Subject: Driverless lift cart for our assembly lines

Hello,

Our automation group equips appliance assembly lines in several of our own plants. Pallets of half-built units are now moved by hand truck and lifted on to stands by hoist. We want a driverless cart with a scissor lift table to do both jobs, and we'll build about 60 a year.

It carries 500 kg, centred on an 800 x 1,200 mm pallet. Stations stand between 780 and 980 mm above the floor, and a full rise should take no more than 15 s. It should travel at 0.5 m/s, loaded, on concrete with 2% slopes and up to 10 mm of unevenness. The aisles allow 1.2 m of width, and it must turn round on the spot within 2.4 m. Our hoists limit the empty cart to 900 kg. A charge must last an eight-hour shift, moving half the time with 20 lifts an hour.

Magnetic tape is already on the floor, with code tags 190 mm to the right of it. Our chargers give 48 V at 30 A, with 24 V on two pilot pins.

People share the aisles. The cart must stop for them ahead and behind, and on touch at the sides, with a stop button near each corner. The table must meet EN 1570-1 for crushing and shearing. With a flat battery, staff must be able to raise or lower the load and push the cart away. The isolator and main fuse must be reachable without tools. When it runs empty, something light should keep most drips and swarf off the table.

This is a mid-priced machine: sound parts, nothing exotic. Our shop has sheet metal, machining, welding, tube bending and painting. Outside firms do castings, plastics, forgings, extrusions, pressings, gears, heat treatment and circuit boards.

Regards,
Line Automation

The designer's answer:

**1. What the loads come to**

- Table and arms add about 150 kg to the payload; the table plate alone is 0.85 x 1.34 x 0.012 m x 7,850 = 107 kg. The lift therefore raises 650 kg, or 6.4 kN.
- The pieces of the empty cart add up to about 815 kg, still to be weighed. The specification carries that figure, since an early estimate of 720 kg falls 95 short. I size the drive for 1,320 kg gross.
- Rolling loss of 2%, a 2% slope and 0.3 m/s² need 259 + 259 + 396 = 914 N.

**2. Sinking the scissor into the body**

A scissor on top of a plain chassis is simpler. With 930 mm arms at 20 degrees, it needs 320 mm between pivots and 67 mm from the upper pivot to the table top. Standing on top rails at 510 mm, it can't get below about 900 mm, and the lowest station is at 780. I put the lower pivots 310 mm above the floor, in a well between the wheels. From 20 to 51 degrees the table top then runs from 698 to 1,100 mm. The spare travel lifts a pallet clear of its station.

**3. Turning in 2.4 m**

A fixed axle at one end would swing the far end through about 1.75 m radius, or 3.5 m across. Two driven wheels at mid-length, steered by their speed difference, keep the swept circle to 2.1 m. Four castors carry the ends.

**4. Keeping the drive wheels on the floor**

Rigid wheels between castors lose grip in a 10 mm dip. Each wheel unit swings on a 25 mm pin and has 12 mm of travel each way.

- The spring has 9 mm wire, 71 mm mean diameter and six coils, which gives 31 N/mm. Squeezed from 154 to 101 mm, it presses with 1.65 kN. With the unit's weight, each wheel carries about 2.1 kN.
- Each wheel needs 914 / 2 x 0.165 = 75 N m. A 400 W motor gives 1.27 N m x 80, less losses, or 90 N m rated and 270 peak. At 36 rpm the 330 mm wheel runs at 0.62 m/s.
- The wheel is held on both sides, by the gearbox's output bearing and a 6205 in a cap on the outer plate. That plate unscrews, so the wheel comes off sideways.
- If the cart rocks on two castors, each takes (1,320 - 428) / 2 = 446 kg. With both drive wheels at full droop, each spring presses 0.37 kN less and a castor takes 484. They are rated at 500, too close for an unweighed cart, so driving too needs the heavier castors of section 8.

**5. Pulling the table up**

A screw pulls a crosshead that carries the inner arms' feet. The force is 6.4 kN / tan 20.2° = 17.4 kN at the bottom and falls as the table rises.

- A trapezoidal screw would hold the load by itself, but at about 35% efficiency it needs 79 N m, or 3.9 N m at the motor behind 22:1 gears and their losses. The 750 W motor gives 2.39. A 32 x 10 ball screw needs 31 N m, or 1.5 at the motor. It runs back, so a 4 N m brake holds the load.
- The screw is fixed at the front and the load keeps it in tension, so the load can't buckle it. Of its two 33205 taper bearings (56 kN static each), the front one takes the drive's 45 kN peak. The rear bearing floats.
- The outer arms' lugs stand against the wall that anchors the screw, so the force closes in the chassis and not in the shell.
- Two size 25 rails guide the crosshead. Welding is not accurate enough for them, so both sit against shoulders milled in one set-up on a shimmed bed.

**6. Arms that a finger can pass**

Inner and outer arms pass 30 mm apart. Each is a 60 x 40 x 4 tube in S355. Bending at the centre pin is 6.4 kN x 0.458 m / 4 = 730 N m. With 8.7 kN of thrust, the section at the pin's hole sees about 110 MPa, ignoring the welded boss. S355 yields at 355, but fatigue at the boss welds must still be worked out before release.

The lowered table stops 25 mm above the body. That clears a finger but not a hand, so safety edges hang under the table and its roller tracks. Pressing one stops lowering and raises the table 100 mm.

**7. Stopping for people**

A laser scanner looks out of each end, a safety edge runs along each side, and four stop buttons sit on the flanks near the corners. They act through one safety relay, which drops both contactors, the drives' torque and the brake supply.

**8. When the battery is flat**

- A jack screw on each wheel unit lifts the braked wheel, and the cart rolls on its castors. On the level it takes about 160 N to push empty, or 260 N loaded. The drive wheels then carry nothing, so a loaded cart that rocks on two castors puts 660 kg on each, above their rating. The load should come off first. For a loaded push the castors must give way, before the first cart is built, to ones of at least 750 kg: the brief allows 900 + 500 = 1,400 kg, or 700 on each of two, and a load off the middle adds to one. If these stand above 195 mm or swing wider, the decks must change too, since the wheels now clear the floor plate by only 4 mm. On a 2% slope only rolling loss then holds the cart, so the new castors must also have brakes that can be set from outside the skirts; the model has none yet. A label on each wheel unit, beside its jack, tells staff to take the load off first, to push in twos on a slope, and to set both drive wheels down again before letting go; each 2 N m brake then holds 2 x 80 / 0.165 = 970 N, against the slope's 259.
- An 18 mm hexagon under the front hatch winds the lift through its brake. Load and brake take 29 N m, or about 110 N on the spanner kept beside it. The same spanner turns the jack screws. A 17 mm hexagon would fit whole on the 20 mm shaft but need a second spanner aboard, so this one has its corners turned down to 19.8 mm. I give the brake no hand release, because a released ball screw would drop the load.

**9. Power, cables and access**

Four 12 V, 75 Ah batteries hold 3.6 kWh. Travel at half duty takes about 110 W, controls 80 W and lifts 20 W: 1.7 kWh a shift. The charging socket stays dead until the charger's pilot voltage closes a relay.

Power and wheel cables run between the main beams, and most signal cables in ducts beside the well. The table's safety lead crosses from link to link on the pivot axes, where it only twists. The isolator is under the front hatch and the main fuse under the rear one. The rear hatch opens 40 degrees under the lowered table and slides off its pins.

**10. Making 60 a year**

- Chassis, forks and arms: laser-cut plate and sawn tube, welded. Lugs are reamed in line after welding.
- Shell: 2 mm DC01 with 3 mm skirts, cut, bent, welded and painted. Only the double-curved corner caps are pressed.
- Crosshead, tracks and table clevises: milled C45. Housings and pins: turned C45.
- Table: 12 mm S355, with two loose 1.5 mm covers of about 6 kg each.
- Bought: gearmotors, ball screw, rails, bearings, tyres, castors, batteries, switchgear and sensors.

**11. Assembly and service**

1. Weld, ream and coat the chassis.
2. Fit the castors. Build the wheel units on the bench and fit them from below.
3. Shim the rail bed; fit rails and crosshead; set the thrust housing to the rails; fit screw, gearbox and tail housing.
4. Fit electrics and batteries, then the outer and inner arms.
5. Lower the finished shell on and screw it down through the side openings.
6. Fit the rear door and the front hatch; slide the table on to its rollers and pin it; hang the rear hatch and fit the bumpers.

Batteries leave through the rear door. Changing the lift gearbox means removing table and shell, the price of a one-piece shell.

**12. Check against the brief**

| Target | Verdict |
|---|---|
| 500 kg, centred | To be tested by proof load, watching the shell for movement; screw and motor hold by calculation, the arms so far only against yield |
| 800 x 1,200 pallet | Met: table 850 x 1,340 |
| 780 to 980 mm | Met: 698 to 1,100 |
| Rise in 15 s | Met: 288 mm at 22 mm/s = 13 s |
| 0.5 m/s, 2% slope | Met: 0.62 m/s, 75 of 90 N m |
| 10 mm unevenness | Met: 12 mm each way; grip to be tested |
| 1.2 m wide, 2.4 m turn | Met: 1.08 m and 2.1 m |
| 900 kg empty | Not yet shown: the estimate of 815 leaves 85, and heavier castors use some of it; to be weighed |
| Eight-hour shift | Met by calculation, about half the charge; aged batteries to be tested |
| Tape, tags, charger | Met: the tag reader looks down 190 mm right of the centre line |
| People, EN 1570-1 | To be tested |
| Moving a dead cart, tool-free access | Access met; raising and lowering by hand met, at 110 N on the spanner; moving met in part: a loaded push is missed, since the load must come off before the cart is pushed, and the cart has no brake once its drive wheels are lifted |
| Cover for the table | Met: the covers shade 2 x 415 x 1,160 of 850 x 1,340 mm, or 85%, where most was asked; a slot of about 16 mm stays open at the ridge, and 180 mm of the table's length stays bare on each side of it |
| Mid price | Not costed |

Weak spots: the tracks pass the outer arms at 5 mm, so safety there rests on their trip edges. The arms keep 30 mm for EN 1570-1; unless the edges prove to stop the table in time, tracks and well must be widened. The guide sensor hangs 20 mm above the floor, ahead of the castors. A 10 mm dip at the foot of a 2% slope takes about 18 of that, so its bracket must be raised as far as the sensor still reads the tape. The status display's screws are reached only from inside the front bay. Loads set off centre are not covered by the arm figures. Before steel is cut, arms, pins and crosshead must be worked out for the worst place a pallet can land. What fails needs thicker tube walls or stronger steel, since wider arms would close their 30 mm gap or touch the tracks. The model still has the 500 kg castors, and the arms, pins and crosshead sized for a centred load.

design.py (build123d, millimetres) builds the pieces and their assembly, and ends with product, the parts list, where each made piece names the folder of its shop programs. Its other words: bodies: what moves as one, the first standing still; joins: how the copies of a body hold; joints: a tree, each at 0 in the pose drawn; stops: copies that meet at the end of a range; loops: pins that close a linkage; couples: gears, screws, belts and cables; rolls: how it runs on the floor; springs: their two ends; cables: drawn only; order: each copy with the way it comes from, and how far; show: about six seconds of the product at work; along: threaded on before the wire is fixed; carries: the load of its use; yearly: how many are made in a year; spec: the ratings, loads, sizes and flows of such a product; drives: what moves each axis; tools: tool points with their payload; tolerances: datums, sizes and fits that matter, by piece. Part 1 of 5:

FILE: design.py
"""Scissor-lift AGV cart. The scanner end is the front (-y); the button panel is on the -x side."""
import math
from functools import cache

from build123d import *


# Shell
SHEET = 2
BEND_R = 2  # inside radius on the brake, up to 2 mm sheet
HALF_W = 470
TOP = 660
SKIRT_LOW, SKIRT_TOP, SKIRT_T = 50, 120, 3
NOSE = 965  # from the middle to the foot of an end wall
LEAN = 9  # of the end walls
SLOPE = 9  # of the roof toward each end
FLAT_W, FACET, CORNER_R = 305, 14, 80  # an end in plan: half its flat, then facet and corner
EDGE_R = 30
WELL_W, WELL_L, WELL_LIP = 320, 530, 30  # half sizes, and the lip that hangs into it
BAY_W = 310
BAY_START = 145  # down the roof from the well
BAY_SILL = 440  # up the end wall
CAP_START, CAP_SEAM, ROOT_GAP = 250, 455, 0.5  # down the roof, up the end wall, and for the weld between
OPENING_TOP, APRON_LOW, APRON_L = 385, 357, 185
RECESS_L, RECESS_LOW = 180, 545
RECESS_WINDOW = (310, 112)
DOOR_TOP, DOOR_GAP = 500, 2
POST, POST_L, POST_LOW, POST_YS = (40, 70), 350, 200, (-452, 250)
DOOR_POST, DOOR_POST_GAP = (40, 40), 5  # the rear pair ends short of the side panel's edge, clear of door and deck
LEDGE, LEDGE_L, LEDGE_X = (40, 25), 190, 305
SHELL_LUG, SHELL_LUG_HOLE = (60, 50, 10), 43
DECK_LUG_Y = 590  # within a hand's reach of the side openings
DOOR_BRACKET, DOOR_BRACKET_X, DOOR_SCREW_UP = (40, 110, 36, 6), 220, 24  # width, legs and thickness

# Fittings of the shell
STOP_Y, STOP_Z = 620, 570
PANEL_HOLE = 22.3  # IEC 60947-5-1 panel hole
SCANNER_W, SCANNER_LOW, SCANNER_TOP, SCANNER_Y = 155, 126, 336, -968
SCANNER_SLOPE, SCANNER_BACK, SCANNER_FOOT = 26, 82, 9
SCANNER_SLOT = (165, 220)
BRACKET_T, BRACKET_UP = 3, (16, 140)
BRACKET_SCREWS = [(x, up) for x in (-105, 105) for up in (36, 112)]
SCANNER_SCREWS = [(x, z) for x in (-50, 50) for z in (155, 235)]
DISPLAY, DISPLAY_UP, DISPLAY_SCREWS = (115, 46, 7), 263, 100
BEACON_AT, BEACON_D, BEACON_OUT, BEACON_SCREWS = (-200, 212), 92, 58, [(-26, -10), (26, -10)]
BEACON_RINGS, BEACON_RIBS = 5, 18
AERIAL_AT, AERIAL_L, AERIAL_TILT, AERIAL_LEAN = (197, 212), 350, 8, 5
SOCKET_AT = (-170, 200)
STRIP_W = 480
STRIP_SCREWS = [(x, z) for x in (-225, 225) for z in (68, 108)]
GUIDE_SCREWS = [(x, 68) for x in (-188, 0, 188)]
GUIDE, GUIDE_PITCH, GUIDE_BACK = (620, 40, 30), 300, 25
GUIDE_BRACKET_T = 5
BUTTON_PLATE = (340, 144, 2)
PLATE_SCREWS = [(x, y) for x in (-163, 163) for y in (-63, 63)]
GREEN_BUTTONS = [(x, -36) for x in (-58, -5, 48)]
STEEL_BUTTONS = [(-120, -36), (101, -36), (-138, 0), (-85, 0), (-120, 36), (-5, 36), (48, 36), (101, 36)]
KEY_SWITCH = (-58, 34)
HATCH_T, HATCH_GAP, HATCH_OPEN = 5, 2, 118
HINGE_X, HINGE_PIN, HINGE_PITCH = 182, 6.5, 30
LIFT_OFF_PIN, LIFT_OFF_ANGLE = 20, 40  # opened so far under the lowered table, the rear hatch slides sideways off its pins
NUT_PLATE_T = 5
HATCH_SWITCH, HATCH_SWITCH_Y, HATCH_SWITCH_GAP, HATCH_SWITCH_SCREWS = (40, 26, 12), -15, 3, 30
HATCH_SWITCH_Z = -HINGE_PIN - HATCH_T - NUT_PLATE_T - HATCH_SWITCH_GAP - HATCH_SWITCH[2]  # its seat, from the hinge pin
PULL, PULL_AT, PULL_SCREWS = (108, 54), 140, 96

# Chassis
FLOOR_Z, FLOOR_T, FLOOR_W, FLOOR_L = 95, 8, 463, 560
BEAM, BEAM_X, BEAM_L = (60, 100, 4), 100, 870
DECK_Z, DECK_T, DECK_W = FLOOR_Z + BEAM[1], 10, 455
WALL_Y, THRUST_T, REAR_T = 545, 15, 10
WALL_TOP = 440
WALL_WINDOWS, DECK_WINDOW, DECK_WINDOW_Y = ((115, 180), (225, 350)), (110, 190, 20), 735  # they save weight
TUBE, TUBE_WALL = 40, 4
SLEEVE_D, SLEEVE_HOLE = 20, 20.25
RAIL_X, RAIL_Y, RAIL_Z = 385, 845, 470  # middles of the posts, and the top rails' underside
EYE_X = 256
SILL_T, SILL_SCREWS = 10, (-480, -200, 200, 480)
SILL_BLOCK, SILL_BLOCK_YS, SILL_SCREW_Z = (20, 40, 30), (-440, -240, 240, 440), 68
BUMPER_L, BUMPER_Z, CARRIER, CARRIER_WALL = 1420, 92, 25, 2.5
EDGE_STOP, EDGE_STOP_L = 18, 14  # a square block in each end of the carrier
DUCT = 40
CABLE_WAY, CABLE_WINDOW, EDGING = (120, 48, 12), (50, 40, 14), 2  # width, height and corner radius of each opening
CLIP_PAD, CLIP_YS = (30, 70, 10), {8: 10, 6: -10}  # a wheel's two cables on the pad, by their diameters
CLIP_PAD_Y, CLIP_BAND = 30, 2.3
CASTOR_X, CASTOR_Y, CASTOR_HOLES = 290, 700, (80, 105)
CASTOR_D, CASTOR_TRAIL = 160, 55

# Wheel units
WHEEL_D, WHEEL_W, WHEEL_X, RIM_D = 330, 80, 385, 280
AXLE_Z = WHEEL_D / 2
WEB_T, RIM_PCD, RIM_FLANGE = 15, 254, (232, 12)
SWING_Y, SWING_X, SWING_T, SWING_TRAVEL = -290, 320, 15, 12
SWING_BOSS_L, SWING_BOSS_X, SWING_LUG_T = 100, 290, 15
FLOOR_RIB = (10, 360, 40)
OUTER_X, OUTER_T = 432, 12
FORK_L, FORK_LOW, FORK_TOP, BRIDGE_T = 140, -82, 187, 15  # about the axle
BRIDGE_W, BRIDGE_SCREWS, BRIDGE_DOWELS = OUTER_X - SWING_X - SWING_T, (-120, -45, 45, 120), (-85, 85)
JACK_X, JACK_Y, JACK_Z, JACK_LUG = 357, 195, 110, (37, 40, 20)
JACK_L, JACK_GAP = 70, 22  # parked, its tip lets the fork droop
JACK_LABEL, JACK_LABEL_AT = (110, 60, 0.5), (75, 285)  # on the outer plate, above the bearing cap and toward the jack
TAIL_Y, DROOP_T, DROOP_SCREWS = 200, 12, (392, 420)
GEARBOX_PILOT, GEARBOX_PCD = 100, 135
HUB_PCD, HUB_PILOT, HUB_FLANGE = 63, 40, (82, 12)  # ISO 9409-1-63 flange
HUB_ANGLES, HUB_DOWEL_DEEP = range(45, 360, 45), 6  # its M6 threads; the dowel is at 0
DOWEL_D, DOWEL_L, DOWEL_SLIP, DOWEL_GRIP = 6, 20, 0.02, 0.02
DOWEL_POSITION = 0.025  # the zone of each fork dowel's hole
CAP_D, CAP_T, CAP_PILOT, CAP_PCD, CAP_TURN = 130, 10, 90, 106, 20
WHEEL_MOTOR = (60, 95, 35, 30)  # flange, and the lengths of stator, brake and encoder
WHEEL_MOTOR_AT = (70, -55)  # behind the axle, and in from the swing plate
WHEEL_RATIO = 80
# 31 N/mm and 1650 N: each drive wheel carries 2.1 kN, and the castors keep half of the empty cart's weight
SPRING_WIRE, SPRING_D, SPRING_COILS, SPRING_FREE = 9, 80, 6, 154
SEAT_T, SEAT_PILOT, SEAT_TIP = 6, 10, 12  # flange, height of the pilot and radius of the tip
PRELOAD_L, PRELOAD_ROOM, PRELOAD_SOCKET = 80, 5, (12.5, 20)  # an M12 screw sets the plunger, 5 each way
BRIDGE_Z, PLUNGER_Z = AXLE_Z + FORK_TOP, RAIL_Z - PRELOAD_ROOM
SPRING_L = PLUNGER_Z - BRIDGE_Z - 2 * SEAT_T

# Scissor
ARM, ARM_ANGLE = 930, 37
ARM_TUBE = (40, 60, 4)
PIVOT_Y, PIVOT_Z = -400, 310
INNER_X = 175
BOSS_L, END_BOSS_D, MID_BOSS_D = 52, 65, 45
PIN_D, PIN_PLAY, PIN_HEAD, BUSH_D, BUSH_FLANGE = 25, 0.04, 4, 28, 1.5
PIN_END_PLAY, PIN_WAIST = 3, (21, 11)  # screws locate the pins, and the circlips stand clear of thick plate and paint
PIN_FLANGE, PIN_FLANGE_SCREWS = 45, 35  # the centre pins' heads
RING_T, SIDE_PLAY = 2, 0.5  # shim rings beside each boss take up the error of welding
ARM_GAP = 30  # between an inner and an outer arm, as EN 1570-1 asks
ARM_PITCH = ARM_TUBE[0] + ARM_GAP
CLEVIS, SWING_CLEVIS = (length + 2 * (BUSH_FLANGE + SIDE_PLAY + RING_T) for length in (BOSS_L, SWING_BOSS_L))  # between two lugs
OUTER_ARM_X = INNER_X + ARM_PITCH
PIN_BOSS_L = ARM_PITCH + (BOSS_L - CLEVIS) / 2  # it bridges the gap, and carries the centre pin up to the outer arm's bush
LUG_T, LUG_R, LUG_H, LUG_SCREWS = 25, 30, 55, 34
CLEVIS_WEB = 15
CROSS_TUBE = (45, 4)
INNER_TIES, OUTER_TIE = (-90, 250), -250  # along the arms from the centre pin
ROLLER_D, ROLLER_W, STUD_D, STUD_SHANK = 40, 20, 18, 17  # cam follower KR40
FINGER_GAP = 25  # ISO 13854; the tracks keep it from the rim of the well
TRACK_W, TRACK_YS, TRACK_LOW, TRACK_GROOVE = 25, (155, WELL_L - FINGER_GAP), 25, 21
TRACK_X, TRACK_PLAY = WELL_W - FINGER_GAP - TRACK_W, 2  # its open side, and from there to the roller's boss
TRACK_EDGE = (20, 10)  # a trip edge under each track meets a hand on the rim, or a finger on the arm, before the steel does
TRACK_SCREWS = (-150, -50, 50, 150)
TABLE, TABLE_Y, TABLE_R = (850, 1340, 12), 58, 40
TRIP, TRIP_FLANGE, TRIP_FOOT = (24, 20), 19, 2  # trip edges under the table: section, and from their middle to their screws
TRIP_X, TRIP_Y, TRIP_MID = 375, 625, 80  # half sizes and middle of their frame
SIDE_TRIP, END_TRIP = (1190, (-570, -190, 190, 570)), (770, (-360, 0, 360))  # length and screws
COVER, COVER_T, COVER_LIPS = (415, 1160), 1.5, (8, 31)
COVER_YS, COVER_RIDGE = (28, 128), 8
SPAN = ARM * math.cos(math.radians(ARM_ANGLE))
RISE = ARM * math.sin(math.radians(ARM_ANGLE))
TABLE_Z = PIVOT_Z + RISE + LUG_H

# Lift drive
SCREW_D, SCREW_LEAD, JOURNAL = 32, 10, 25
SCREW_SHOULDER, SCREW_L = -560, 1117
KEY_AT = -112  # along the screw
NUT_D, NUT_PCD, NUT_ANGLES = 50, 65, (0, 45, 135, 180, 225, 315)  # DIN 69051 ball nut
NUT_FLANGE_T, SAFETY_NUT = 12, (48, 30, 8)
BEARING_D, BEARING_W, TAIL_BEARING_W, TAPER_W = 52, 15, 18, 22  # 6205, 2205 and 33205
LOCK_NUT = (44, 20)  # KMT5
HOUSING_D, HOUSING_L, HOUSING_NECK, HOUSING_PCD, HOUSING_RIB = 135, 75, 66, 110, 10
SCREW_NECK = 2 * TAPER_W + HOUSING_RIB + LOCK_NUT[1] + 1  # through the fixed bearings and their nut
THRUST_HOLE, REAR_HOLE, HEAD_HOLE = 70, 85, 20  # in the walls: round the housing's neck, for the nut to pass, and round a screw's head
SHIM, SHIM_SLOT, SHIM_T = 50, 13, 2  # a pack of slotted shims
TAIL_HOUSING_L = 28
BED, BED_Y, BED_SEAT, BED_WINDOW = (244, 20), 330, 2, (150, 100, 20)
PAD, PAD_PITCH, PAD_SCREWS = (200, 50, 15), 150, 120
BED_Z = DECK_Z + PAD[2] + SHIM_T
GUIDE_Z = BED_Z + BED[1] - BED_SEAT
GUIDE_L, GUIDE_W, GUIDE_H, GUIDE_HOLES, GUIDE_HOLE_PITCH, BLOCK_HOLES = 420, 23, 36, 7, 60, (57, 45)  # size 25 profile rail
HEAD_W, HEAD_D, HEAD_TOP = 2 * INNER_X - CLEVIS, 70, 44
HEAD_LOW = GUIDE_Z + GUIDE_H - PIVOT_Z
HEAD_SET_X, PIN_SEAT = HEAD_W / 2 - 37, 58
END_STOP_T, END_STOP_L = 20, 37
END_STOP_YS = (150, WALL_Y - END_STOP_L)  # their faces; the rear pair leaves a finger gap of 25 under the table
TAB_W, TAB_T, TAB_Y = 40, 6, 115
LIMIT_AT, LIMIT_BACK = (-BEAM_X, 290), 1.5  # the switches stand back from the stops' faces
STRUT, STRUT_X, STRUT_Z, STRUT_LUG = (15, 25, 295), -61, 325, (15, 34, 30)
STRUT_PIN, MAGNET, MAGNET_Z = (10, 16), (25, 7), 420
STRUT_HEEL = STRUT[1] / 2 + MAGNET[1]
GEAR_DEEP, GEAR_RADII = 105, (85, 20, 88, 17)  # pitch radii: wheel, lay pinion, lay wheel, input pinion
LAY_Z = GEAR_RADII[0] + GEAR_RADII[1]
INPUT_Z = LAY_Z + GEAR_RADII[2] + GEAR_RADII[3]
WIND_HEX, WIND_BOSS = (18, 14), 4  # the lay shaft's end comes through a sealed boss as a hexagon, of the jack screws' size
SPANNER, SPANNER_RING, SPANNER_OFFSET, SPANNER_MAGNETS = (270, 16, 6), (33, 11), 15, 160  # its shank, ring and the ring's angle
LIFT_MOTOR = (80, 120, 40, 35)
THRUST_Y = -WALL_Y - THRUST_T - SHIM_T
GEAR_Y = THRUST_Y - HOUSING_L

# Electrics
BATTERY, BATTERY_Y, BATTERY_PITCH = (168, 260, 210), 722, 168.5
BATTERY_POLE, BATTERY_BAR, TIE_ROD = 100, (40, 15), 260
TRAY_T, TRAY_SCREW_X, TRAY_SCREW_Y, TIE_X = 3, 350, 60, 354
TRAY_L, TRAY_EARS = 680, (716, 170)  # its corners stay 25 from the posts, clear of their welds, and its ears pass them at 7
BATTERY_STOP_L, BATTERY_STOP_T, BATTERY_STOP_SLOT, BATTERY_PLAY = 160, 8, 3, 4
TRAY_SCREWS = [(x, y) for x in (-TRAY_SCREW_X, TRAY_SCREW_X) for y in (-TRAY_SCREW_Y, TRAY_SCREW_Y)]
GEAR_PLATE, GEAR_PLATE_X, GEAR_PLATE_Y, GEAR_PLATE_FOOT = (210, 390, 5), 255, -632, 45
WINDOW_AT = (70, 290)  # in line with the duct
FOOT_SCREWS = [(x, 30) for x in (-10, 80)]
DRIVE, DRIVE_SCREWS = (60, 108, 140), 170
DRIVES = [(-50, 290), (-50, 102), (40, 102)]  # on their plate: lift, then the wheels
DRIVE_PLUGS = {"supply": -51, "safety": -17, "bus": 17, "encoder": 51}  # up the drive's face
FUSE_BLOCK_AT, FUSE_BLOCK_SCREWS = (35, 352), 58
ISOLATOR_AT, ISOLATOR_HOLE, ISOLATOR_SCREWS = (25, 345), 40, 56  # just under the front hatch
GUARD, GUARD_AT, GUARD_SCREWS = (50, 50, 30), (-50, 355), 36  # the battery guard, beside it
DIN_L, DIN_SCREWS, DIN_ROWS = 200, 170, (85, 215)
TERMINALS_AT = (190, 395)
FUSE_X, FUSE_SCREWS = -200, 90
SHELF_X, SHELF_Y, SHELF_L, SHELF_Z = -350, 400, 146, 202
BOARD, BOARD_X, STANDOFF = (100, 140, 1.6), -412, 8
BOARD_HOLES = [(x, y) for x in (-45, 45) for y in (-65, 0, 65)]
BOARD_PLUGS = {"upper limit": (42, -49), "lower limit": (42, -33), "reader": (42, -15), "beacon": (42, 14), "bus": (42, 38), "sounder": (42, 54), "buttons": (-42, -24), "lamps": (-42, 24)}
SENSOR_CASE, CASE_SCREWS, SOUNDER_AT = (46, 80, 20), 66, (-384, 440)
READER_AT = (-190, 440)  # between the guide tape and the castors' track

PITCH = {3: 0.5, 4: 0.7, 5: 0.8, 6: 1, 8: 1.25, 10: 1.5, 12: 1.75, 16: 2}
CLEAR = {3: 3.4, 4: 4.5, 5: 5.5, 6: 6.6, 8: 9, 10: 11}
LOOSE = {6: 10, 8: 14, 10: 14}  # holes that leave room to adjust
WASHER = {6: (6.4, 17, 3), 8: (8.4, 23, 4), 10: (10.5, 28, 4)}  # DIN 6340, hardened, over them
CLINCH = {4: (5.4, 7.9, 2), 6: (8.7, 11, 4)}  # self-clinching nuts: shank, body and its height
STANDOFF_D = 4.2
LOW = (Align.CENTER, Align.CENTER, Align.MIN)
HIGH = (Align.CENTER, Align.CENTER, Align.MAX)
SIDES = (-1, 1)
PLUS, CROSS = range(0, 360, 90), range(45, 360, 90)
LEAD_IN = 0.5
EDGE_BREAK = 0.3  # on sheets that a hand can reach and the tumbler can't take: dressed by hand before coating
FAR = 2000  # longer than any piece


def sin(degrees):
    return math.sin(math.radians(degrees))


def cos(degrees):
    return math.cos(math.radians(degrees))


def tan(degrees):
    return math.tan(math.radians(degrees))


FACE = Plane((0, -NOSE, SKIRT_TOP), (1, 0, 0), (0, -cos(LEAN), sin(LEAN)))  # on the front wall, y up it
WALL_FOOT = Plane((0, -NOSE, SKIRT_TOP), (1, 0, 0), (0, sin(LEAN), cos(LEAN)))  # square to the front wall, z up it
ROOF = Plane((0, -WELL_L, TOP), (1, 0, 0), (0, -sin(SLOPE), cos(SLOPE)))
RECESS_RISE = TOP - RECESS_LOW
RECESS = Plane((RECESS_RISE / 2 - HALF_W, 0, RECESS_LOW + RECESS_RISE / 2), (0, -1, 0), (-1, 0, 1))
RECESS_W = RECESS_RISE * math.sqrt(2)
SCANNER_FACE = Pos(0, 38, SCANNER_TOP - 4) * Rot(SCANNER_SLOPE, 0, 0)  # its sloped top, from the mirror's axis
HINGE = ROOF.location * Pos(0, -BAY_START, HATCH_T - SHEET + HINGE_PIN)  # on the hinge pins


def block(x0, x1, y0, y1, z0, z1, mode=Mode.ADD):
    """A box between six faces."""
    with Locations(((x0 + x1) / 2, (y0 + y1) / 2, (z0 + z1) / 2)):
        Box(abs(x1 - x0), abs(y1 - y0), abs(z1 - z0), mode=mode)


def ring(diameter, angles):
    return [(diameter / 2 * cos(a), diameter / 2 * sin(a)) for a in angles]


def grid(across, along):
    return [(i * across / 2, j * along / 2) for i in SIDES for j in SIDES]


def pair(apart):
    return [(s * apart / 2, 0) for s in SIDES]


def holes(plane, points, d, depth=FAR):
    """Holes that go down from a plane."""
    with Locations(plane), Locations(*points):
        Cylinder(d / 2, depth, align=HIGH, mode=Mode.SUBTRACT)


def tapped(plane, points, d, depth):
    """Blind threads, with the tap drill three pitches deeper."""
    holes(plane, points, d, depth)
    holes(plane, points, round(d - PITCH[d], 1), depth + 3 * PITCH[d])


def seat(plane, point, d, depth):
    """A bore that goes down from a plane, with its lead-in."""
    with Locations(plane), Locations(point):
        CounterSinkHole(d / 2, d / 2 + LEAD_IN, depth, 90)


def pin_eye(t):
    """The bore for a pin, through a lug that lies about x = 0, and the thread of the set screw that keeps the pin from turning."""
    holes(Plane.XY.offset(LUG_R), [(0, 0)], 6, LUG_R)
    for s in SIDES:
        seat(Plane((s * t / 2, 0, 0), z_dir=(s, 0, 0)), (0, 0), PIN_D, t / 2)


def sunk(plane, points, d):
    """Holes for ISO 10642 screws."""
    with Locations(plane), Locations(*points):
        CounterSinkHole(CLEAR[d] / 2, 1.12 * d, counter_sink_angle=90)


def outline(corners):
    """A face through corners (x, y) or (x, y, radius)."""
    with BuildSketch(mode=Mode.PRIVATE) as shape:
        with BuildLine():
            Polyline(*[c[:2] for c in corners], close=True)
        make_face()
        for x, y, radius in (c for c in corners if len(c) > 2 and c[2]):
            fillet(shape.vertices().sort_by_distance((x, y, 0))[0], radius)
    return shape.sketch


def bent(path, t, radius=BEND_R):
    """The section of a bent sheet that lies to the left of a path. A third number at a corner is its own inside radius."""
    points = [Vector(*p[:2]) for p in path]
    lefts = [Vector(0, 0, 1).cross(b - a).normalized() for a, b in zip(points, points[1:])]
    near, far = [], []
    for corner, point, a, b in zip(path, points, [lefts[0], *lefts], [*lefts, lefts[-1]]):
        inside, turn = corner[2] if len(corner) > 2 else radius, a.cross(b).Z
        radii = (0, 0) if abs(turn) < 1e-6 else (inside + t, inside) if turn > 0 else (inside, inside + t)
        across = point + (a + b) * t / (1 + a.dot(b))
        near.append((point.X, point.Y, radii[0]))
        far.append((across.X, across.Y, radii[1]))
    return outline(near + far[::-1])


def turned(*corners):
    """Revolves corners (radius, z) about z; a third number chamfers that corner."""
    with BuildSketch(Plane.XZ, mode=Mode.PRIVATE) as section:
        with BuildLine():
            Polyline(*[c[:2] for c in corners], close=True)
        make_face()
        for r, z, size in (c for c in corners if len(c) > 2):
            chamfer(section.vertices().sort_by_distance((r, z, 0))[0], size)
    revolve(section.sketch, Axis.Z)


def box_tube(w, h, wall, length):
    """Hollow section along z, about the origin."""
    with BuildPart() as tube:
        with BuildSketch():
            RectangleRounded(w, h, 1.5 * wall)
            RectangleRounded(w - 2 * wall, h - 2 * wall, 0.5 * wall, mode=Mode.SUBTRACT)
        extrude(amount=length / 2, both=True)
    return tube.part


def break_edges(blank, how=chamfer, above=-FAR):
    """A cut sheet with the edges of its outline and windows broken on both sides, or only those above a height."""
    with BuildPart() as sheet:
        add(blank)
        normals = {}
        for face in sheet.faces():
            for edge in face.edges():
                normals.setdefault(edge, []).append(face.normal_at(edge @ 0.5))
        sharp = [edge for edge, (a, *b) in normals.items() if b and a.dot(b[0]) < cos(45)]
        how([edge for edge in sharp if edge.length > 10 and not edge.is_closed and (edge @ 0.5).Z > above], EDGE_BREAK)
    return sheet.part


# Shell: welded from sheet, ground flush and painted. The rear has the front's pieces, turned round.

def end_plan(inset, flat=True):
    """An end in plan, from the foot of its wall, with the sides running far back."""
    x, y = HALF_W - inset, inset / cos(FACET)
    corner = (x, y + (x - FLAT_W) * tan(FACET), CORNER_R - inset)
    crease = (FLAT_W - inset * tan(FACET / 2), inset, BEND_R + 2 * SHEET - inset) if flat else (FLAT_W / 2, y - FLAT_W / 2 * tan(FACET), 0)
    half = [crease, corner, (x, FAR / 2, 0)]
    return outline(half + [(-a, b, r) for a, b, r in half[::-1]])


@cache
def end_wall():
    """The wall round an end, from the skirt up to where the roof's edge begins."""
    with BuildPart() as wall:
        with BuildSketch(WALL_FOOT):
            add(end_plan(0))
            add(end_plan(SHEET), mode=Mode.SUBTRACT)
        extrude(amount=TOP, both=True)
        block(-FAR, FAR, -FAR, -WELL_L, SKIRT_TOP, TOP, Mode.INTERSECT)
        with Locations(ROOF):
            block(-FAR, FAR, -FAR, FAR, -EDGE_R, FAR, Mode.SUBTRACT)
        with Locations(WALL_FOOT):
            block(-BAY_W, BAY_W, -SHEET, EDGE_R, BAY_SILL, FAR, Mode.SUBTRACT)
        add(cap_room(CAP_SEAM - ROOT_GAP), mode=Mode.SUBTRACT)
        holes(Plane.YZ.offset(FAR / 2), [(-STOP_Y, STOP_Z)], PANEL_HOLE)
    return wall.part


@cache
def cap_room(seam):
    """What the pressed corner caps take out of wall and hood."""
    with BuildPart() as room:
        with Locations(WALL_FOOT):
            block(-FAR, FAR, -FAR, FAR, seam, FAR)
        with Locations(ROOF):
            block(-FAR, FAR, -CAP_START, FAR, -FAR, FAR, Mode.SUBTRACT)
    return room.part


def shoulder(inset):
    """The solid form of an end's shoulders, inset from the outer skin."""
    with BuildPart() as form:
        with BuildSketch(WALL_FOOT):
            add(end_plan(inset, flat=False))
        extrude(amount=FAR / 2)
        split(bisect_by=ROOF.offset(-inset), keep=Keep.BOTTOM)
        rim = form.faces().sort_by(Axis(ROOF.origin, ROOF.z_dir))[-1].edges()
        fillet([e for e in rim if FLAT_W / 2 + 1 < abs(e.center().X)], EDGE_R - inset)
    return form.part


def right_cap_blank():
    with BuildPart() as cap:
        add(shoulder(0))
        add(shoulder(SHEET), mode=Mode.SUBTRACT)
        add(cap_room(CAP_SEAM), mode=Mode.INTERSECT)
        split(bisect_by=Plane.YZ.offset(BAY_W))
    return cap.part


def make_right_cap():
    return break_edges(right_cap_blank())


def make_left_cap():
    with BuildPart() as cap:
        add(make_right_cap())
        mirror(about=Plane.YZ, mode=Mode.REPLACE)
    return cap.part


def scanner_wall():
    """An end wall with the slot for a scanner, and the holes for its bracket."""
    half, height = SCANNER_SLOT[0] / 2, SCANNER_SLOT[1]
    side = [(half + 20, -10), (half + 20, -0.5), (half, -0.5, 8), (half, height, 8)]
    with BuildPart() as wall:
        add(end_wall())
        with BuildSketch(FACE):
            add(outline(side + [(-c[0], *c[1:]) for c in side[::-1]]))
        extrude(amount=2 * SHEET, both=True, mode=Mode.SUBTRACT)
        holes(FACE, BRACKET_SCREWS, CLEAR[6], SHEET)
    return wall.part


def nose_wall_blank():
    with BuildPart() as wall:
        add(scanner_wall())
        with BuildSketch(FACE), Locations((0, DISPLAY_UP)):
            Rectangle(DISPLAY_SCREWS - 16, DISPLAY[1] - 12)
        extrude(amount=2 * SHEET, both=True, mode=Mode.SUBTRACT)
        holes(FACE, [(s * DISPLAY_SCREWS / 2, DISPLAY_UP) for s in SIDES], CLEAR[4], SHEET)
        holes(FACE, [(BEACON_AT[0] + x, BEACON_AT[1] + y) for x, y in BEACON_SCREWS], CLEAR[5], SHEET)
        holes(FACE, [BEACON_AT], 12, SHEET)
        holes(FACE, [AERIAL_AT], 10.5, SHEET)
    return wall.part


def make_nose_wall():
    return break_edges(nose_wall_blank(), fillet)


def tail_band_blank():
    with BuildPart() as band:
        add(end_wall())
        split(bisect_by=Plane.XY.offset(DOOR_TOP + DOOR_GAP))
    return band.part


def make_tail_band():
    return break_edges(tail_band_blank(), fillet)


def door_screws():
    """On the door's face, over the brackets that lie under the deck and under the cross rail."""
    ups = [(z - DOOR_BRACKET[3] - SKIRT_TOP + SHEET * sin(LEAN)) / cos(LEAN) + DOOR_SCREW_UP for z in (DECK_Z, RAIL_Z)]
    return [(s * DOOR_BRACKET_X, up) for up in ups for s in SIDES]


def rear_door_blank():
    with BuildPart() as door:
        add(scanner_wall())
        block(-FAR, FAR, -FAR, -WELL_L - DOOR_GAP, 0, DOOR_TOP, Mode.INTERSECT)
        holes(FACE, door_screws(), LOOSE[6], SHEET)
        holes(FACE, [SOCKET_AT], 30.5, SHEET)  # charging socket
    return door.part


def make_rear_door():
    return break_edges(rear_door_blank(), fillet)


def make_door_bracket():
    """About its screw, with z = 0 against the door and y up it."""
    width, level, upright, t = DOOR_BRACKET
    heel = -DOOR_SCREW_UP
    with BuildPart() as bracket:
        with BuildSketch(Plane.YZ):
            add(bent([(heel + upright, 0), (heel, 0), (heel + level * sin(LEAN), -level * cos(LEAN))], t, t))
        extrude(amount=width / 2, both=True)
        holes(Plane.XY, [(0, 0)], 6, t)
    return bracket.part


def make_door_fork():
    """Rests on the deck, and slides forward over a screw's head, which holds the door's side in line."""
    length, width, t = SHELL_LUG
    inner, outer, half = SHELL_LUG_HOLE - 7.5, SHELL_LUG_HOLE + 7.5, width / 2
    with BuildPart() as fork:
        with BuildSketch():
            add(outline([(0, -half), (inner - 4, -half), (inner, 10 - half), (inner, 10, 6), (outer, 10, 6), (outer, 10 - half), (outer + 4, -half), (length, -half, 2), (length, half, 8), (0, half)]))
        extrude(amount=t / 2, both=True)
    return fork.part


def hood_blank():
    lip_start = (BEND_R + SHEET) * tan(45 - SLOPE / 2)
    with BuildPart() as hood:
        with BuildSketch(Plane(ROOF.origin, ROOF.x_dir, -ROOF.y_dir)):
            with Locations((0, -2 * EDGE_R)):
                RectangleRounded(2 * HALF_W, 4 * EDGE_R, EDGE_R)
                RectangleRounded(2 * (HALF_W - SHEET), 4 * EDGE_R - 2 * SHEET, EDGE_R - SHEET, mode=Mode.SUBTRACT)
            Rectangle(FAR, 2 * EDGE_R, mode=Mode.INTERSECT)
        extrude(amount=CAP_START, both=True)
        split(bisect_by=Plane.XZ.offset(WELL_L))
        with Locations(ROOF):
            block(-BAY_W, BAY_W, -FAR, -BAY_START, -FAR, FAR, Mode.SUBTRACT)
            block(-WELL_W, WELL_W, -lip_start - 2 * SHEET, FAR, -FAR, FAR, Mode.SUBTRACT)  # reliefs beside the lip
        with BuildSketch(Plane.YZ):
            add(bent([(-WELL_L, TOP - WELL_LIP), (-WELL_L, TOP), (-WELL_L - WELL_LIP * cos(SLOPE), TOP - WELL_LIP * sin(SLOPE))], SHEET))
        extrude(amount=WELL_W - SHEET, both=True)
        holes(ROOF, [(s * HINGE_X + i * HINGE_PITCH / 2, HINGE_PITCH / 2 - BAY_START) for s in SIDES for i in SIDES], CLEAR[5], SHEET)
    return hood.part


def make_hood():
    return break_edges(hood_blank())


def side_panel_blank():
    edge = SHEET * math.sqrt(0.5)  # the liner's floor meets the cut edges with its underside
    with BuildPart() as panel:
        with BuildSketch(Plane.XZ):
            add(bent([(-WELL_W, TOP - WELL_LIP), (-WELL_W, TOP), (-HALF_W, TOP, EDGE_R - SHEET), (-HALF_W, APRON_LOW)], SHEET))
        extrude(amount=WELL_L, both=True)
        for s in SIDES:
            block(-FAR, 0, s * APRON_L, s * FAR, 0, OPENING_TOP, Mode.SUBTRACT)
        block(-FAR, RECESS_RISE - HALF_W + edge, -RECESS_L, RECESS_L, RECESS_LOW - edge, FAR, Mode.SUBTRACT)
    return panel.part


def make_side_panel():
    return break_edges(side_panel_blank())


def recess_liner_blank():
    with BuildPart() as liner:
        with BuildSketch(Plane.XZ):
            add(bent([(-RECESS_L, RECESS_W), (-RECESS_L, -SHEET), (RECESS_L, -SHEET), (RECESS_L, RECESS_W)], SHEET))
        extrude(amount=RECESS_W / 2, both=True)
        with BuildSketch(Plane.YZ):  # the cheeks follow the shoulder
            add(outline([(-RECESS_W / 2, -SHEET), (RECESS_W / 2, -SHEET), (RECESS_W / 2, 0), (0, RECESS_W / 2, EDGE_R), (-RECESS_W / 2, 0)]))
        extrude(amount=RECESS_L, both=True, mode=Mode.INTERSECT)
        with BuildSketch():
            RectangleRounded(*RECESS_WINDOW, 4)
        extrude(amount=-SHEET, mode=Mode.SUBTRACT)
        holes(Plane.XY, PLATE_SCREWS, CLINCH[4][0], SHEET)
    return liner.part


def make_recess_liner():
    """Its floor is z = 0, with x along the vehicle."""
    with BuildPart() as liner:
        add(break_edges(recess_liner_blank(), fillet, above=SHEET))
        with BuildSketch(Plane.YZ), Locations(*pair(RECESS_W)):  # the floor's edges, between the bends
            RegularPolygon(EDGE_BREAK, 4)
        extrude(amount=RECESS_L - 2 * SHEET - BEND_R, both=True, mode=Mode.SUBTRACT)
    return liner.part


def rear_skirt_blank():
    with BuildPart() as skirt:
        with BuildSketch(Plane((0, -NOSE, SKIRT_LOW))):
            add(end_plan(SHEET - SKIRT_T))
            add(end_plan(SHEET), mode=Mode.SUBTRACT)
        extrude(amount=SKIRT_TOP - SKIRT_LOW)
        split(bisect_by=Plane.XZ.offset(WELL_L + DOOR_GAP))
    return skirt.part


def make_rear_skirt():
    return break_edges(rear_skirt_blank())


def skirt_blank():
    with BuildPart() as skirt:
        add(rear_skirt_blank())
        holes(Plane.XZ.offset(NOSE + SKIRT_T - SHEET), STRIP_SCREWS + GUIDE_SCREWS, CLEAR[5], SKIRT_T)
    return skirt.part


def make_skirt():
    return break_edges(skirt_blank())


def make_shell_post():
    return box_tube(*POST, SHEET, POST_L)


def make_door_post():
    return box_tube(*DOOR_POST, SHEET, POST_L)


def make_ledge():
    return box_tube(*LEDGE, SHEET, LEDGE_L)


def make_shell_lug():
    length, width, t = SHELL_LUG
    with BuildPart() as lug:
        with BuildSketch():
            add(outline([(0, -width / 2), (length, -width / 2, 8), (length, width / 2, 8), (0, width / 2)]))
        extrude(amount=t)
        holes(Plane.XY.offset(t), [(SHELL_LUG_HOLE, 0)], 8)
    return lug.part


def make_hatch():
    """Shut, about the hinge pins; y runs up the roof."""
    level = Plane(HINGE)
    top = -HINGE_PIN
    low = level.to_local_coords(FACE.from_local_coords((0, BAY_SILL + HATCH_GAP, HATCH_T - SHEET)))
    knee = low.Y + (top - low.Z) * tan(LEAN + SLOPE)
    with BuildPart() as hatch:
        with BuildSketch(Plane.YZ):
            add(bent([(-HATCH_GAP, top), (knee, top, EDGE_R + SHEET - HATCH_T), (low.Y, low.Z)], HATCH_T))
        extrude(amount=BAY_W - HATCH_GAP, both=True)
        face = Plane.XY.offset(top)
        holes(face, [(s * HINGE_X + i * HINGE_PITCH / 2, -HINGE_PITCH / 2) for s in SIDES for i in SIDES], CLEAR[5], HATCH_T)
        holes(face, [(s * PULL_SCREWS / 2, -PULL_AT) for s in SIDES], CLEAR[4], HATCH_T)
        with BuildSketch(face), Locations((0, -PULL_AT)):
            RectangleRounded(PULL_SCREWS - 13, PULL[1] - 5, 4)
        extrude(amount=-HATCH_T, mode=Mode.SUBTRACT)
    return hatch.part


def hinge_strip(t, hole):
    with BuildPart() as strip:
        with BuildSketch():
            RectangleRounded(50, 18, 2)
        extrude(amount=-t)
        holes(Plane.XY, [(s * HINGE_PITCH / 2, 0) for s in SIDES], hole)
    return strip.part


def make_hinge_shim():
    return hinge_strip(HATCH_T - SHEET, CLEAR[5])


def make_nut_plate():
    return hinge_strip(NUT_PLATE_T, 5)


def make_switch_bracket():
    """About the hinge pin. It hangs from the hood, and holds a switch under the shut hatch's nut plate."""
    hood, web = -HINGE_PIN - HATCH_T, 30
    with BuildPart() as bracket:
        with BuildSketch(Plane.YZ):
            add(bent([(2 * web, hood), (web, hood), (web, HATCH_SWITCH_Z), (HATCH_SWITCH_Y - HATCH_SWITCH[1] / 2, HATCH_SWITCH_Z)], BRACKET_T, BRACKET_T))
        extrude(amount=HATCH_SWITCH[0] / 2, both=True)
        holes(Plane.XY, [(x, HATCH_SWITCH_Y) for x, _ in pair(HATCH_SWITCH_SCREWS)], 3)
    return bracket.part


def front_strip_blank():
    with BuildPart() as strip:
        with BuildSketch(Plane.XZ), Locations((0, (SKIRT_LOW + SKIRT_TOP) / 2)):
            RectangleRounded(STRIP_W, SKIRT_TOP - SKIRT_LOW, 2)
        extrude(amount=SHEET)
        holes(Plane.XZ.offset(SHEET), STRIP_SCREWS + GUIDE_SCREWS, CLEAR[5])
    return strip.part


def make_front_strip():
    return break_edges(front_strip_blank())


def guide_bracket_blank():
    t = GUIDE_BRACKET_T
    with BuildPart() as bracket:
        with BuildSketch(Plane.YZ):
            add(bent([(0, SKIRT_TOP - 2), (0, SKIRT_LOW), (45, SKIRT_LOW)], t, t))
        extrude(amount=STRIP_W / 2, both=True)
        holes(Plane.XZ, STRIP_SCREWS + GUIDE_SCREWS, 5, t)
        holes(Plane.XY.offset(SKIRT_LOW + t), [(s * GUIDE_PITCH / 2, GUIDE_BACK) for s in SIDES], CLEAR[5])
    return bracket.part


def make_guide_bracket():
    """Carries the guide sensor, and is the nut plate of the front strip."""
    return break_edges(guide_bracket_blank())


def make_scanner_bracket():
    """A hat section behind the slot. Its wings lean with the wall and its back is upright, so that the scanner looks level."""
    t, side, wing, back = BRACKET_T, SCANNER_SLOT[0] / 2, 122, SCANNER_Y + SCANNER_BACK
    root = -SHEET - 2 * t  # where the wings' bends begin
    low, high = (FACE.from_local_coords((0, up, root)).Z for up in BRACKET_UP)
    with BuildPart() as bracket:
        with BuildSketch(Plane.XY.offset(low)):
            add(bent([(-side, -NOSE), (-side, back), (side, back), (side, -NOSE)], t, t))
        extrude(amount=high - low)
        split(bisect_by=FACE.offset(root), keep=Keep.BOTTOM)
        with BuildSketch(Plane(FACE.from_local_coords((0, BRACKET_UP[1], 0)), FACE.x_dir, -FACE.y_dir)):
            add(bent([(wing, -SHEET), (side, -SHEET), (side, root - t)], t, t))
            mirror(about=Plane.YZ)
            with Locations((0, root)):
                Rectangle(FAR, FAR, align=(Align.CENTER, Align.MAX), mode=Mode.SUBTRACT)
        extrude(amount=BRACKET_UP[1] - BRACKET_UP[0])
        holes(FACE, BRACKET_SCREWS, CLINCH[6][0])
        holes(Plane.XZ.offset(-back), SCANNER_SCREWS, CLEAR[6])
    return bracket.part


def button_plate_blank():
    with BuildPart() as plate:
        with BuildSketch():
            RectangleRounded(*BUTTON_PLATE[:2], 3)
        extrude(amount=BUTTON_PLATE[2])
        face = Plane.XY.offset(BUTTON_PLATE[2])
        holes(face, [*GREEN_BUTTONS, *STEEL_BUTTONS, KEY_SWITCH], PANEL_HOLE)
        holes(face, PLATE_SCREWS, CLEAR[4])
    return plate.part


def make_button_plate():
    return break_edges(button_plate_blank())


def make_bumper_carrier():
    """C rail for a clip-in safety edge, along y and open toward +x."""
    half, wall, lip = CARRIER / 2, CARRIER_WALL, 8
    side = [(0, half), (CARRIER, half), (CARRIER, lip), (CARRIER - wall, lip), (CARRIER - wall, half - wall), (wall, half - wall)]
    with BuildPart() as carrier:
        with BuildSketch(Plane.XZ):
            add(outline(side + [(x, -z) for x, z in side[::-1]]))
        extrude(amount=BUMPER_L / 2, both=True)
        holes(Plane.YZ.offset(wall), [(y, 0) for y in SILL_SCREWS], CLEAR[6])
        holes(Plane.XY, edge_stops(), CLEAR[5])
    return carrier.part


def edge_stops():
    return [(CARRIER / 2, s * (BUMPER_L - EDGE_STOP_L) / 2) for s in SIDES]


def make_edge_stop():
    with BuildPart() as stop:
        Box(EDGE_STOP, EDGE_STOP_L, EDGE_STOP, align=LOW)
        Hole(2.5)
    return stop.part


# Chassis: one weldment, powder coated dark; its posts and top rails are masked, and coated in the shell's white.

def floor_blank():
    lug_l, boss = 45, SWING_CLEVIS / 2
    inner, outer, wheel = SWING_BOSS_X - boss, SWING_BOSS_X + boss, WHEEL_D / 2 + 10
    jack = SWING_X + SWING_T + JACK_LUG[0] + 4
    notch = [(FLOOR_W, -wheel), (outer, -wheel, 8), (outer, SWING_Y - lug_l, 8), (inner, SWING_Y - lug_l, 8), (inner, -wheel, 8), (205, -wheel, 8), (205, 250, 8), (jack, 250, 8), (jack, wheel, 8), (FLOOR_W, wheel)]
    side = [(FLOOR_W, -FLOOR_L, 5), *notch, (FLOOR_W, FLOOR_L, 5)]
    with BuildPart() as floor:
        with BuildSketch():
            add(outline(side + [(-c[0], *c[1:]) for c in side[::-1]]))
            with Locations(READER_AT):  # the tag reader looks through here
                RectangleRounded(SENSOR_CASE[0] - 12, CASE_SCREWS - 22, 4, mode=Mode.SUBTRACT)
        extrude(amount=-FLOOR_T)
        holes(Plane.XY, [(s * x, TAIL_Y) for s in SIDES for x in DROOP_SCREWS], 8)
        holes(Plane.XY, [(x, y + s * CASE_SCREWS / 2) for x, y in (READER_AT, SOUNDER_AT) for s in SIDES], CLEAR[5])
    return floor.part


def make_floor():
    return break_edges(floor_blank())


def make_main_beam():
    return box_tube(*BEAM, 2 * BEAM_L)


def cross_wall(t, window_x):
    """A wall across the chassis, from y = 0 to t. It straddles both beams and the cable channel, and has windows above and below the deck."""
    edge, column, gate = RAIL_X + TUBE / 2, RAIL_X - TUBE / 2, BEAM_X + BEAM[0] / 2 + 0.3
    side = [(gate, DECK_Z), (gate, FLOOR_Z), (edge, FLOOR_Z), (edge, RAIL_Z), (column, RAIL_Z), (column, WALL_TOP, 10)]
    with BuildPart() as wall:
        with BuildSketch(Plane.XZ):
            add(outline(side + [(-c[0], *c[1:]) for c in side[::-1]]))
            for low, high in WALL_WINDOWS:
                with Locations(*[(s * (window_x + column - 10) / 2, (low + high) / 2) for s in SIDES]):
                    RectangleRounded(column - 10 - window_x, high - low, 15, mode=Mode.SUBTRACT)
        extrude(amount=-t)
    return wall.part


def round_screw(angles):
    """On a cross wall, the bearing housings' bolt circle."""
    return [(x, PIVOT_Z + z) for x, z in ring(HOUSING_PCD, angles)]


def make_thrust_wall():
    """No hole of it locates the housing, which is set in line with the rails."""
    with BuildPart() as wall:
        add(cross_wall(THRUST_T, 310))
        holes(Plane.XZ, [(0, PIVOT_Z)], THRUST_HOLE)
        holes(Plane.XZ, round_screw(PLUS), LOOSE[10])
        holes(Plane.XZ, round_screw(CROSS), HEAD_HOLE)
    return wall.part


def rear_wall_blank():
    with BuildPart() as wall:
        add(cross_wall(REAR_T, 170))
        holes(Plane.XZ, [(0, PIVOT_Z)], REAR_HOLE)
        holes(Plane.XZ, round_screw(CROSS), 8)
        holes(Plane.XZ, [LIMIT_AT], 12.5)
        holes(Plane.XZ, [(STRUT_X, MAGNET_Z), *[(TERMINALS_AT[0] + s * DIN_SCREWS / 2, TERMINALS_AT[1]) for s in SIDES]], 5)
    return wall.part


def make_rear_wall():
    return break_edges(rear_wall_blank())


def deck(wall_t, lug_hole, points):
    """The plate over a pair of castors, as it lies at the rear, with the tapped holes of what stands on it."""
    side = [(DECK_W, WALL_Y + wall_t, 4), (DECK_W, BEAM_L - 40, 10), (DECK_W - 40, BEAM_L, 10)]
    with BuildPart() as plate:
        with BuildSketch():
            add(outline(side + [(-x, y, r) for x, y, r in side[::-1]]))
            with Locations((0, WALL_Y + THRUST_T)):  # cable way out of the channel
                RectangleRounded(*CABLE_WAY, mode=Mode.SUBTRACT)
            with Locations((0, DECK_WINDOW_Y)):
                RectangleRounded(*DECK_WINDOW, mode=Mode.SUBTRACT)
        extrude(amount=DECK_T)
        top = Plane.XY.offset(DECK_T)
        holes(top, [(s * CASTOR_X + x, CASTOR_Y + y) for s in SIDES for x, y in grid(*CASTOR_HOLES)], 10)
        holes(top, [(s * (HALF_W - SHEET - SHELL_LUG_HOLE), DECK_LUG_Y) for s in SIDES], lug_hole)
        holes(top, points, 8)
    return plate.part


def make_front_deck():
    return deck(THRUST_T, LOOSE[8], [(s * (GEAR_PLATE_X + x), -GEAR_PLATE_Y - y) for s in SIDES for x, y in FOOT_SCREWS])


def make_rear_deck():
    with BuildPart() as plate:
        add(deck(REAR_T, 8, [(x, BATTERY_Y + y) for x, y in TRAY_SCREWS]))
        holes(Plane.XY.offset(DECK_T), [(s * TIE_X, BATTERY_Y) for s in SIDES], CLEAR[8])
    return plate.part


def make_corner_post():
    return box_tube(TUBE, TUBE, TUBE_WALL, RAIL_Z - DECK_Z - DECK_T)


def make_side_rail():
    """Along z, its y up."""
    with BuildPart() as rail:
        add(box_tube(TUBE, TUBE, TUBE_WALL, 2 * RAIL_Y + TUBE))
        holes(Plane.XZ.offset(TUBE / 2), [(0, -y) for y in (*POST_YS, 0)], SLEEVE_HOLE)
    return rail.part


def make_crush_sleeve():
    """Takes a shell screw's clamping force through the side rail. Its seams lie in chamfers, and are dressed flush."""
    with BuildPart() as sleeve:
        Cylinder(SLEEVE_D / 2, TUBE, align=LOW)
        Hole(LOOSE[8] / 2)
    return sleeve.part


def make_spring_sleeve():
    """The preload screw's thread through the side rail. Its seams are dressed flush, and it is tapped after welding."""
    with BuildPart() as sleeve:
        Cylinder(SLEEVE_D / 2, TUBE, align=LOW)
        Hole(6)
    return sleeve.part


def make_cross_rail():
    with BuildPart() as rail:
        Box(2 * RAIL_X - TUBE, TUBE, TUBE, align=LOW)
        holes(Plane.XY.offset(TUBE), [(s * EYE_X, 0) for s in SIDES], 16)
        tapped(Plane((0, TUBE / 2, TUBE / 2), (1, 0, 0), (0, 1, 0)), pair(SPANNER_MAGNETS), 5, 10)
    return rail.part

def make_sill():
    """From x = 0 outward. It comes off with its bumper, and lets the wheel out."""
    with BuildPart() as sill:
        block(0, SILL_T, -WELL_L, WELL_L, SKIRT_LOW + 5, SKIRT_LOW + 55)
        holes(Plane.YZ.offset(SILL_T), [(y, BUMPER_Z) for y in SILL_SCREWS], 6)
        holes(Plane.YZ.offset(SILL_T), [(y, SILL_SCREW_Z) for y in SILL_BLOCK_YS], CLEAR[8])
    return sill.part


def make_sill_block():
    """Hangs under the floor's edge, which is x = 0."""
    with BuildPart() as nut:
        Box(*SILL_BLOCK, align=(Align.MAX, Align.CENTER, Align.MAX))
        holes(Plane.YZ, [(0, SILL_SCREW_Z - FLOOR_Z + FLOOR_T)], 8)
    return nut.part


def make_duct():
    with BuildPart() as duct:
        with BuildSketch(Plane.XZ):
            add(bent([(-DUCT / 2, DUCT - 12), (-DUCT / 2, 0), (DUCT / 2, 0), (DUCT / 2, DUCT - 12)], SHEET))
        extrude(amount=WELL_L - 30, both=True)
    return duct.part


def make_base_lug():
    """About its pin, which lies along x; it stands on the floor against the thrust wall."""
    low, back = FLOOR_Z - PIVOT_Z, -WALL_Y - PIVOT_Y
    with BuildPart() as lug:
        with BuildSketch(Plane.YZ):
            add(outline([(back, low), (LUG_R, low), (LUG_R, LUG_R, LUG_R), (back, LUG_R)]))
            with Locations(((back + LUG_R) / 2, low / 2 - 10)):
                RectangleRounded(85, 120, 25, mode=Mode.SUBTRACT)
        extrude(amount=LUG_T / 2, both=True)
        pin_eye(LUG_T)
    return lug.part


def make_swing_lug():
    low = FLOOR_Z - AXLE_Z
    with BuildPart() as lug:
        with BuildSketch(Plane.YZ):
            add(outline([(-LUG_R, low), (LUG_R, low), (LUG_R, 0), (-LUG_R, 0)]))
            Circle(LUG_R)
        extrude(amount=SWING_LUG_T / 2, both=True)
        pin_eye(SWING_LUG_T)
    return lug.part


def make_floor_rib():
    """Carries the outer swing lug forward to the thrust wall."""
    with BuildPart() as rib:
        Box(*FLOOR_RIB, align=(Align.CENTER, Align.MIN, Align.MIN))
    return rib.part


def guide_screws():
    return [(0, (i - (GUIDE_HOLES - 1) / 2) * GUIDE_HOLE_PITCH) for i in range(GUIDE_HOLES)]


def bed_screws():
    return [(x, i * PAD_PITCH) for i in (-1, 0, 1) for x, _ in pair(PAD_SCREWS)]


def make_rail_pad():
    """Lies across both beams, as welded; the rail bed is shimmed on it."""
    with BuildPart() as pad:
        Box(*PAD, align=LOW)
        holes(Plane.XY.offset(PAD[2]), pair(PAD_SCREWS), 8)
    return pad.part


def make_rail_bed():
    """Both rail seats, and the shoulders that keep the rails parallel, are milled in one set-up."""
    width, t = BED
    with BuildPart() as bed:
        with BuildSketch():
            RectangleRounded(width, GUIDE_L, 4)
            with Locations(*[(0, s * PAD_PITCH / 2) for s in SIDES]):
                RectangleRounded(*BED_WINDOW, mode=Mode.SUBTRACT)
        extrude(amount=t)
        for s in SIDES:
            block(s * (BEAM_X - GUIDE_W / 2), s * width, -FAR, FAR, t - BED_SEAT, t, Mode.SUBTRACT)
        holes(Plane.XY.offset(t), [(s * BEAM_X, y) for s in SIDES for _, y in guide_screws()], 6)
        holes(Plane.XY.offset(t), bed_screws(), LOOSE[8])
    return bed.part


def make_end_stop():
    """Stands on the floor against a beam's side. Its face is y = 0, and its foot runs under the crosshead."""
    knee, top = DECK_Z + 45, PIVOT_Z + 30
    with BuildPart() as stop:
        with BuildSketch(Plane.YZ):
            add(outline([(END_STOP_L, FLOOR_Z), (END_STOP_L, top), (0, top, 4), (0, knee, 30), (-65, DECK_Z - 20, 20), (-65, FLOOR_Z)]))
        extrude(amount=END_STOP_T / 2, both=True)
    return stop.part


def make_switch_tab():
    """Carries the upper limit switch; y = 0 faces the crosshead."""
    top = LIMIT_AT[1] + 20
    with BuildPart() as tab:
        with BuildSketch(Plane.XZ):
            add(outline([(-TAB_W / 2, DECK_Z), (TAB_W / 2, DECK_Z), (TAB_W / 2, top, 8), (-TAB_W / 2, top, 8)]))
        extrude(amount=TAB_T)
        holes(Plane.XZ.offset(TAB_T), [(0, LIMIT_AT[1])], 12.5)
    return tab.part


def make_service_strut():
    """Parked upright, about its pin. For work under the table it is swung down behind the crosshead, and its heel then bears on the rear wall."""
    t, width, length = STRUT
    with BuildPart() as strut:
        with BuildSketch(Plane.YZ):
            add(outline([(-width / 2, -STRUT_HEEL), (width / 2, -STRUT_HEEL, width / 2), (width / 2, length, 3), (-width / 2, length, 3)]))
        extrude(amount=t / 2, both=True)
        holes(Plane.YZ.offset(t), [(0, 0)], STRUT_PIN[0] + 0.2)
    return strut.part


def make_strut_lug():
    """About the strut's pin, whose shoulder seats on x = 0."""
    t, length, height = STRUT_LUG
    with BuildPart() as lug:
        block(-t, 0, STRUT_HEEL - length, STRUT_HEEL, -height / 2, height / 2)
        holes(Plane.YZ, [(0, 0)], 8)
    return lug.part


def clip_reach(d):
    """From a P-clip's cable to its screw."""
    return d / 2 + 8.5


def clip_screws():
    return [(0, y + math.copysign(clip_reach(d), y)) for d, y in CLIP_YS.items()]


def make_clip_pad():
    with BuildPart() as pad:
        with BuildSketch():
            RectangleRounded(*CLIP_PAD[:2], 4)
        extrude(amount=CLIP_PAD[2])
        holes(Plane.XY.offset(CLIP_PAD[2]), clip_screws(), 5)
    return pad.part


def make_board_shelf():
    with BuildPart() as shelf:
        with BuildSketch(Plane.XZ):
            add(bent([(-FLOOR_W, SHELF_Z - SHEET), (SHELF_X, SHELF_Z - SHEET), (SHELF_X, FLOOR_Z), (SHELF_X + 35, FLOOR_Z)], SHEET))
        extrude(amount=SHELF_L / 2, both=True)
        holes(Plane.XY.offset(SHELF_Z), [(BOARD_X + x, y) for x, y in BOARD_HOLES], STANDOFF_D, SHEET)
    return shelf.part


# Wheel units: a fork that swings on a pin. Its outer plate is screwed on, so that the wheel comes off sideways. The plates lie from x = 0 outward, about the axle.

def swing_plate_blank():
    tail = FLOOR_Z - FLOOR_T - AXLE_Z + (TAIL_Y + 15 - SWING_Y) * SWING_TRAVEL / -SWING_Y  # meets the droop stop
    with BuildPart() as plate:
        with BuildSketch(Plane.YZ):
            add(outline([(SWING_Y - 35, -35, 30), (-FORK_L, FORK_LOW, 20), (FORK_L, FORK_LOW, 8), (FORK_L + 20, tail, 8), (TAIL_Y + 15, tail), (TAIL_Y + 15, 0, 8), (FORK_L, 60, 20), (FORK_L, FORK_TOP), (-FORK_L, FORK_TOP), (SWING_Y - 35, 25, 40)]))
        extrude(amount=SWING_T)
        face = Plane.YZ.offset(SWING_T)
        seat(face, (0, 0), GEARBOX_PILOT, SWING_T)
        holes(face, [(SWING_Y, 0)], MID_BOSS_D + 0.2)
        holes(face, ring(GEARBOX_PCD, CROSS), 10)
    return plate.part


def make_swing_plate():
    return break_edges(swing_plate_blank())
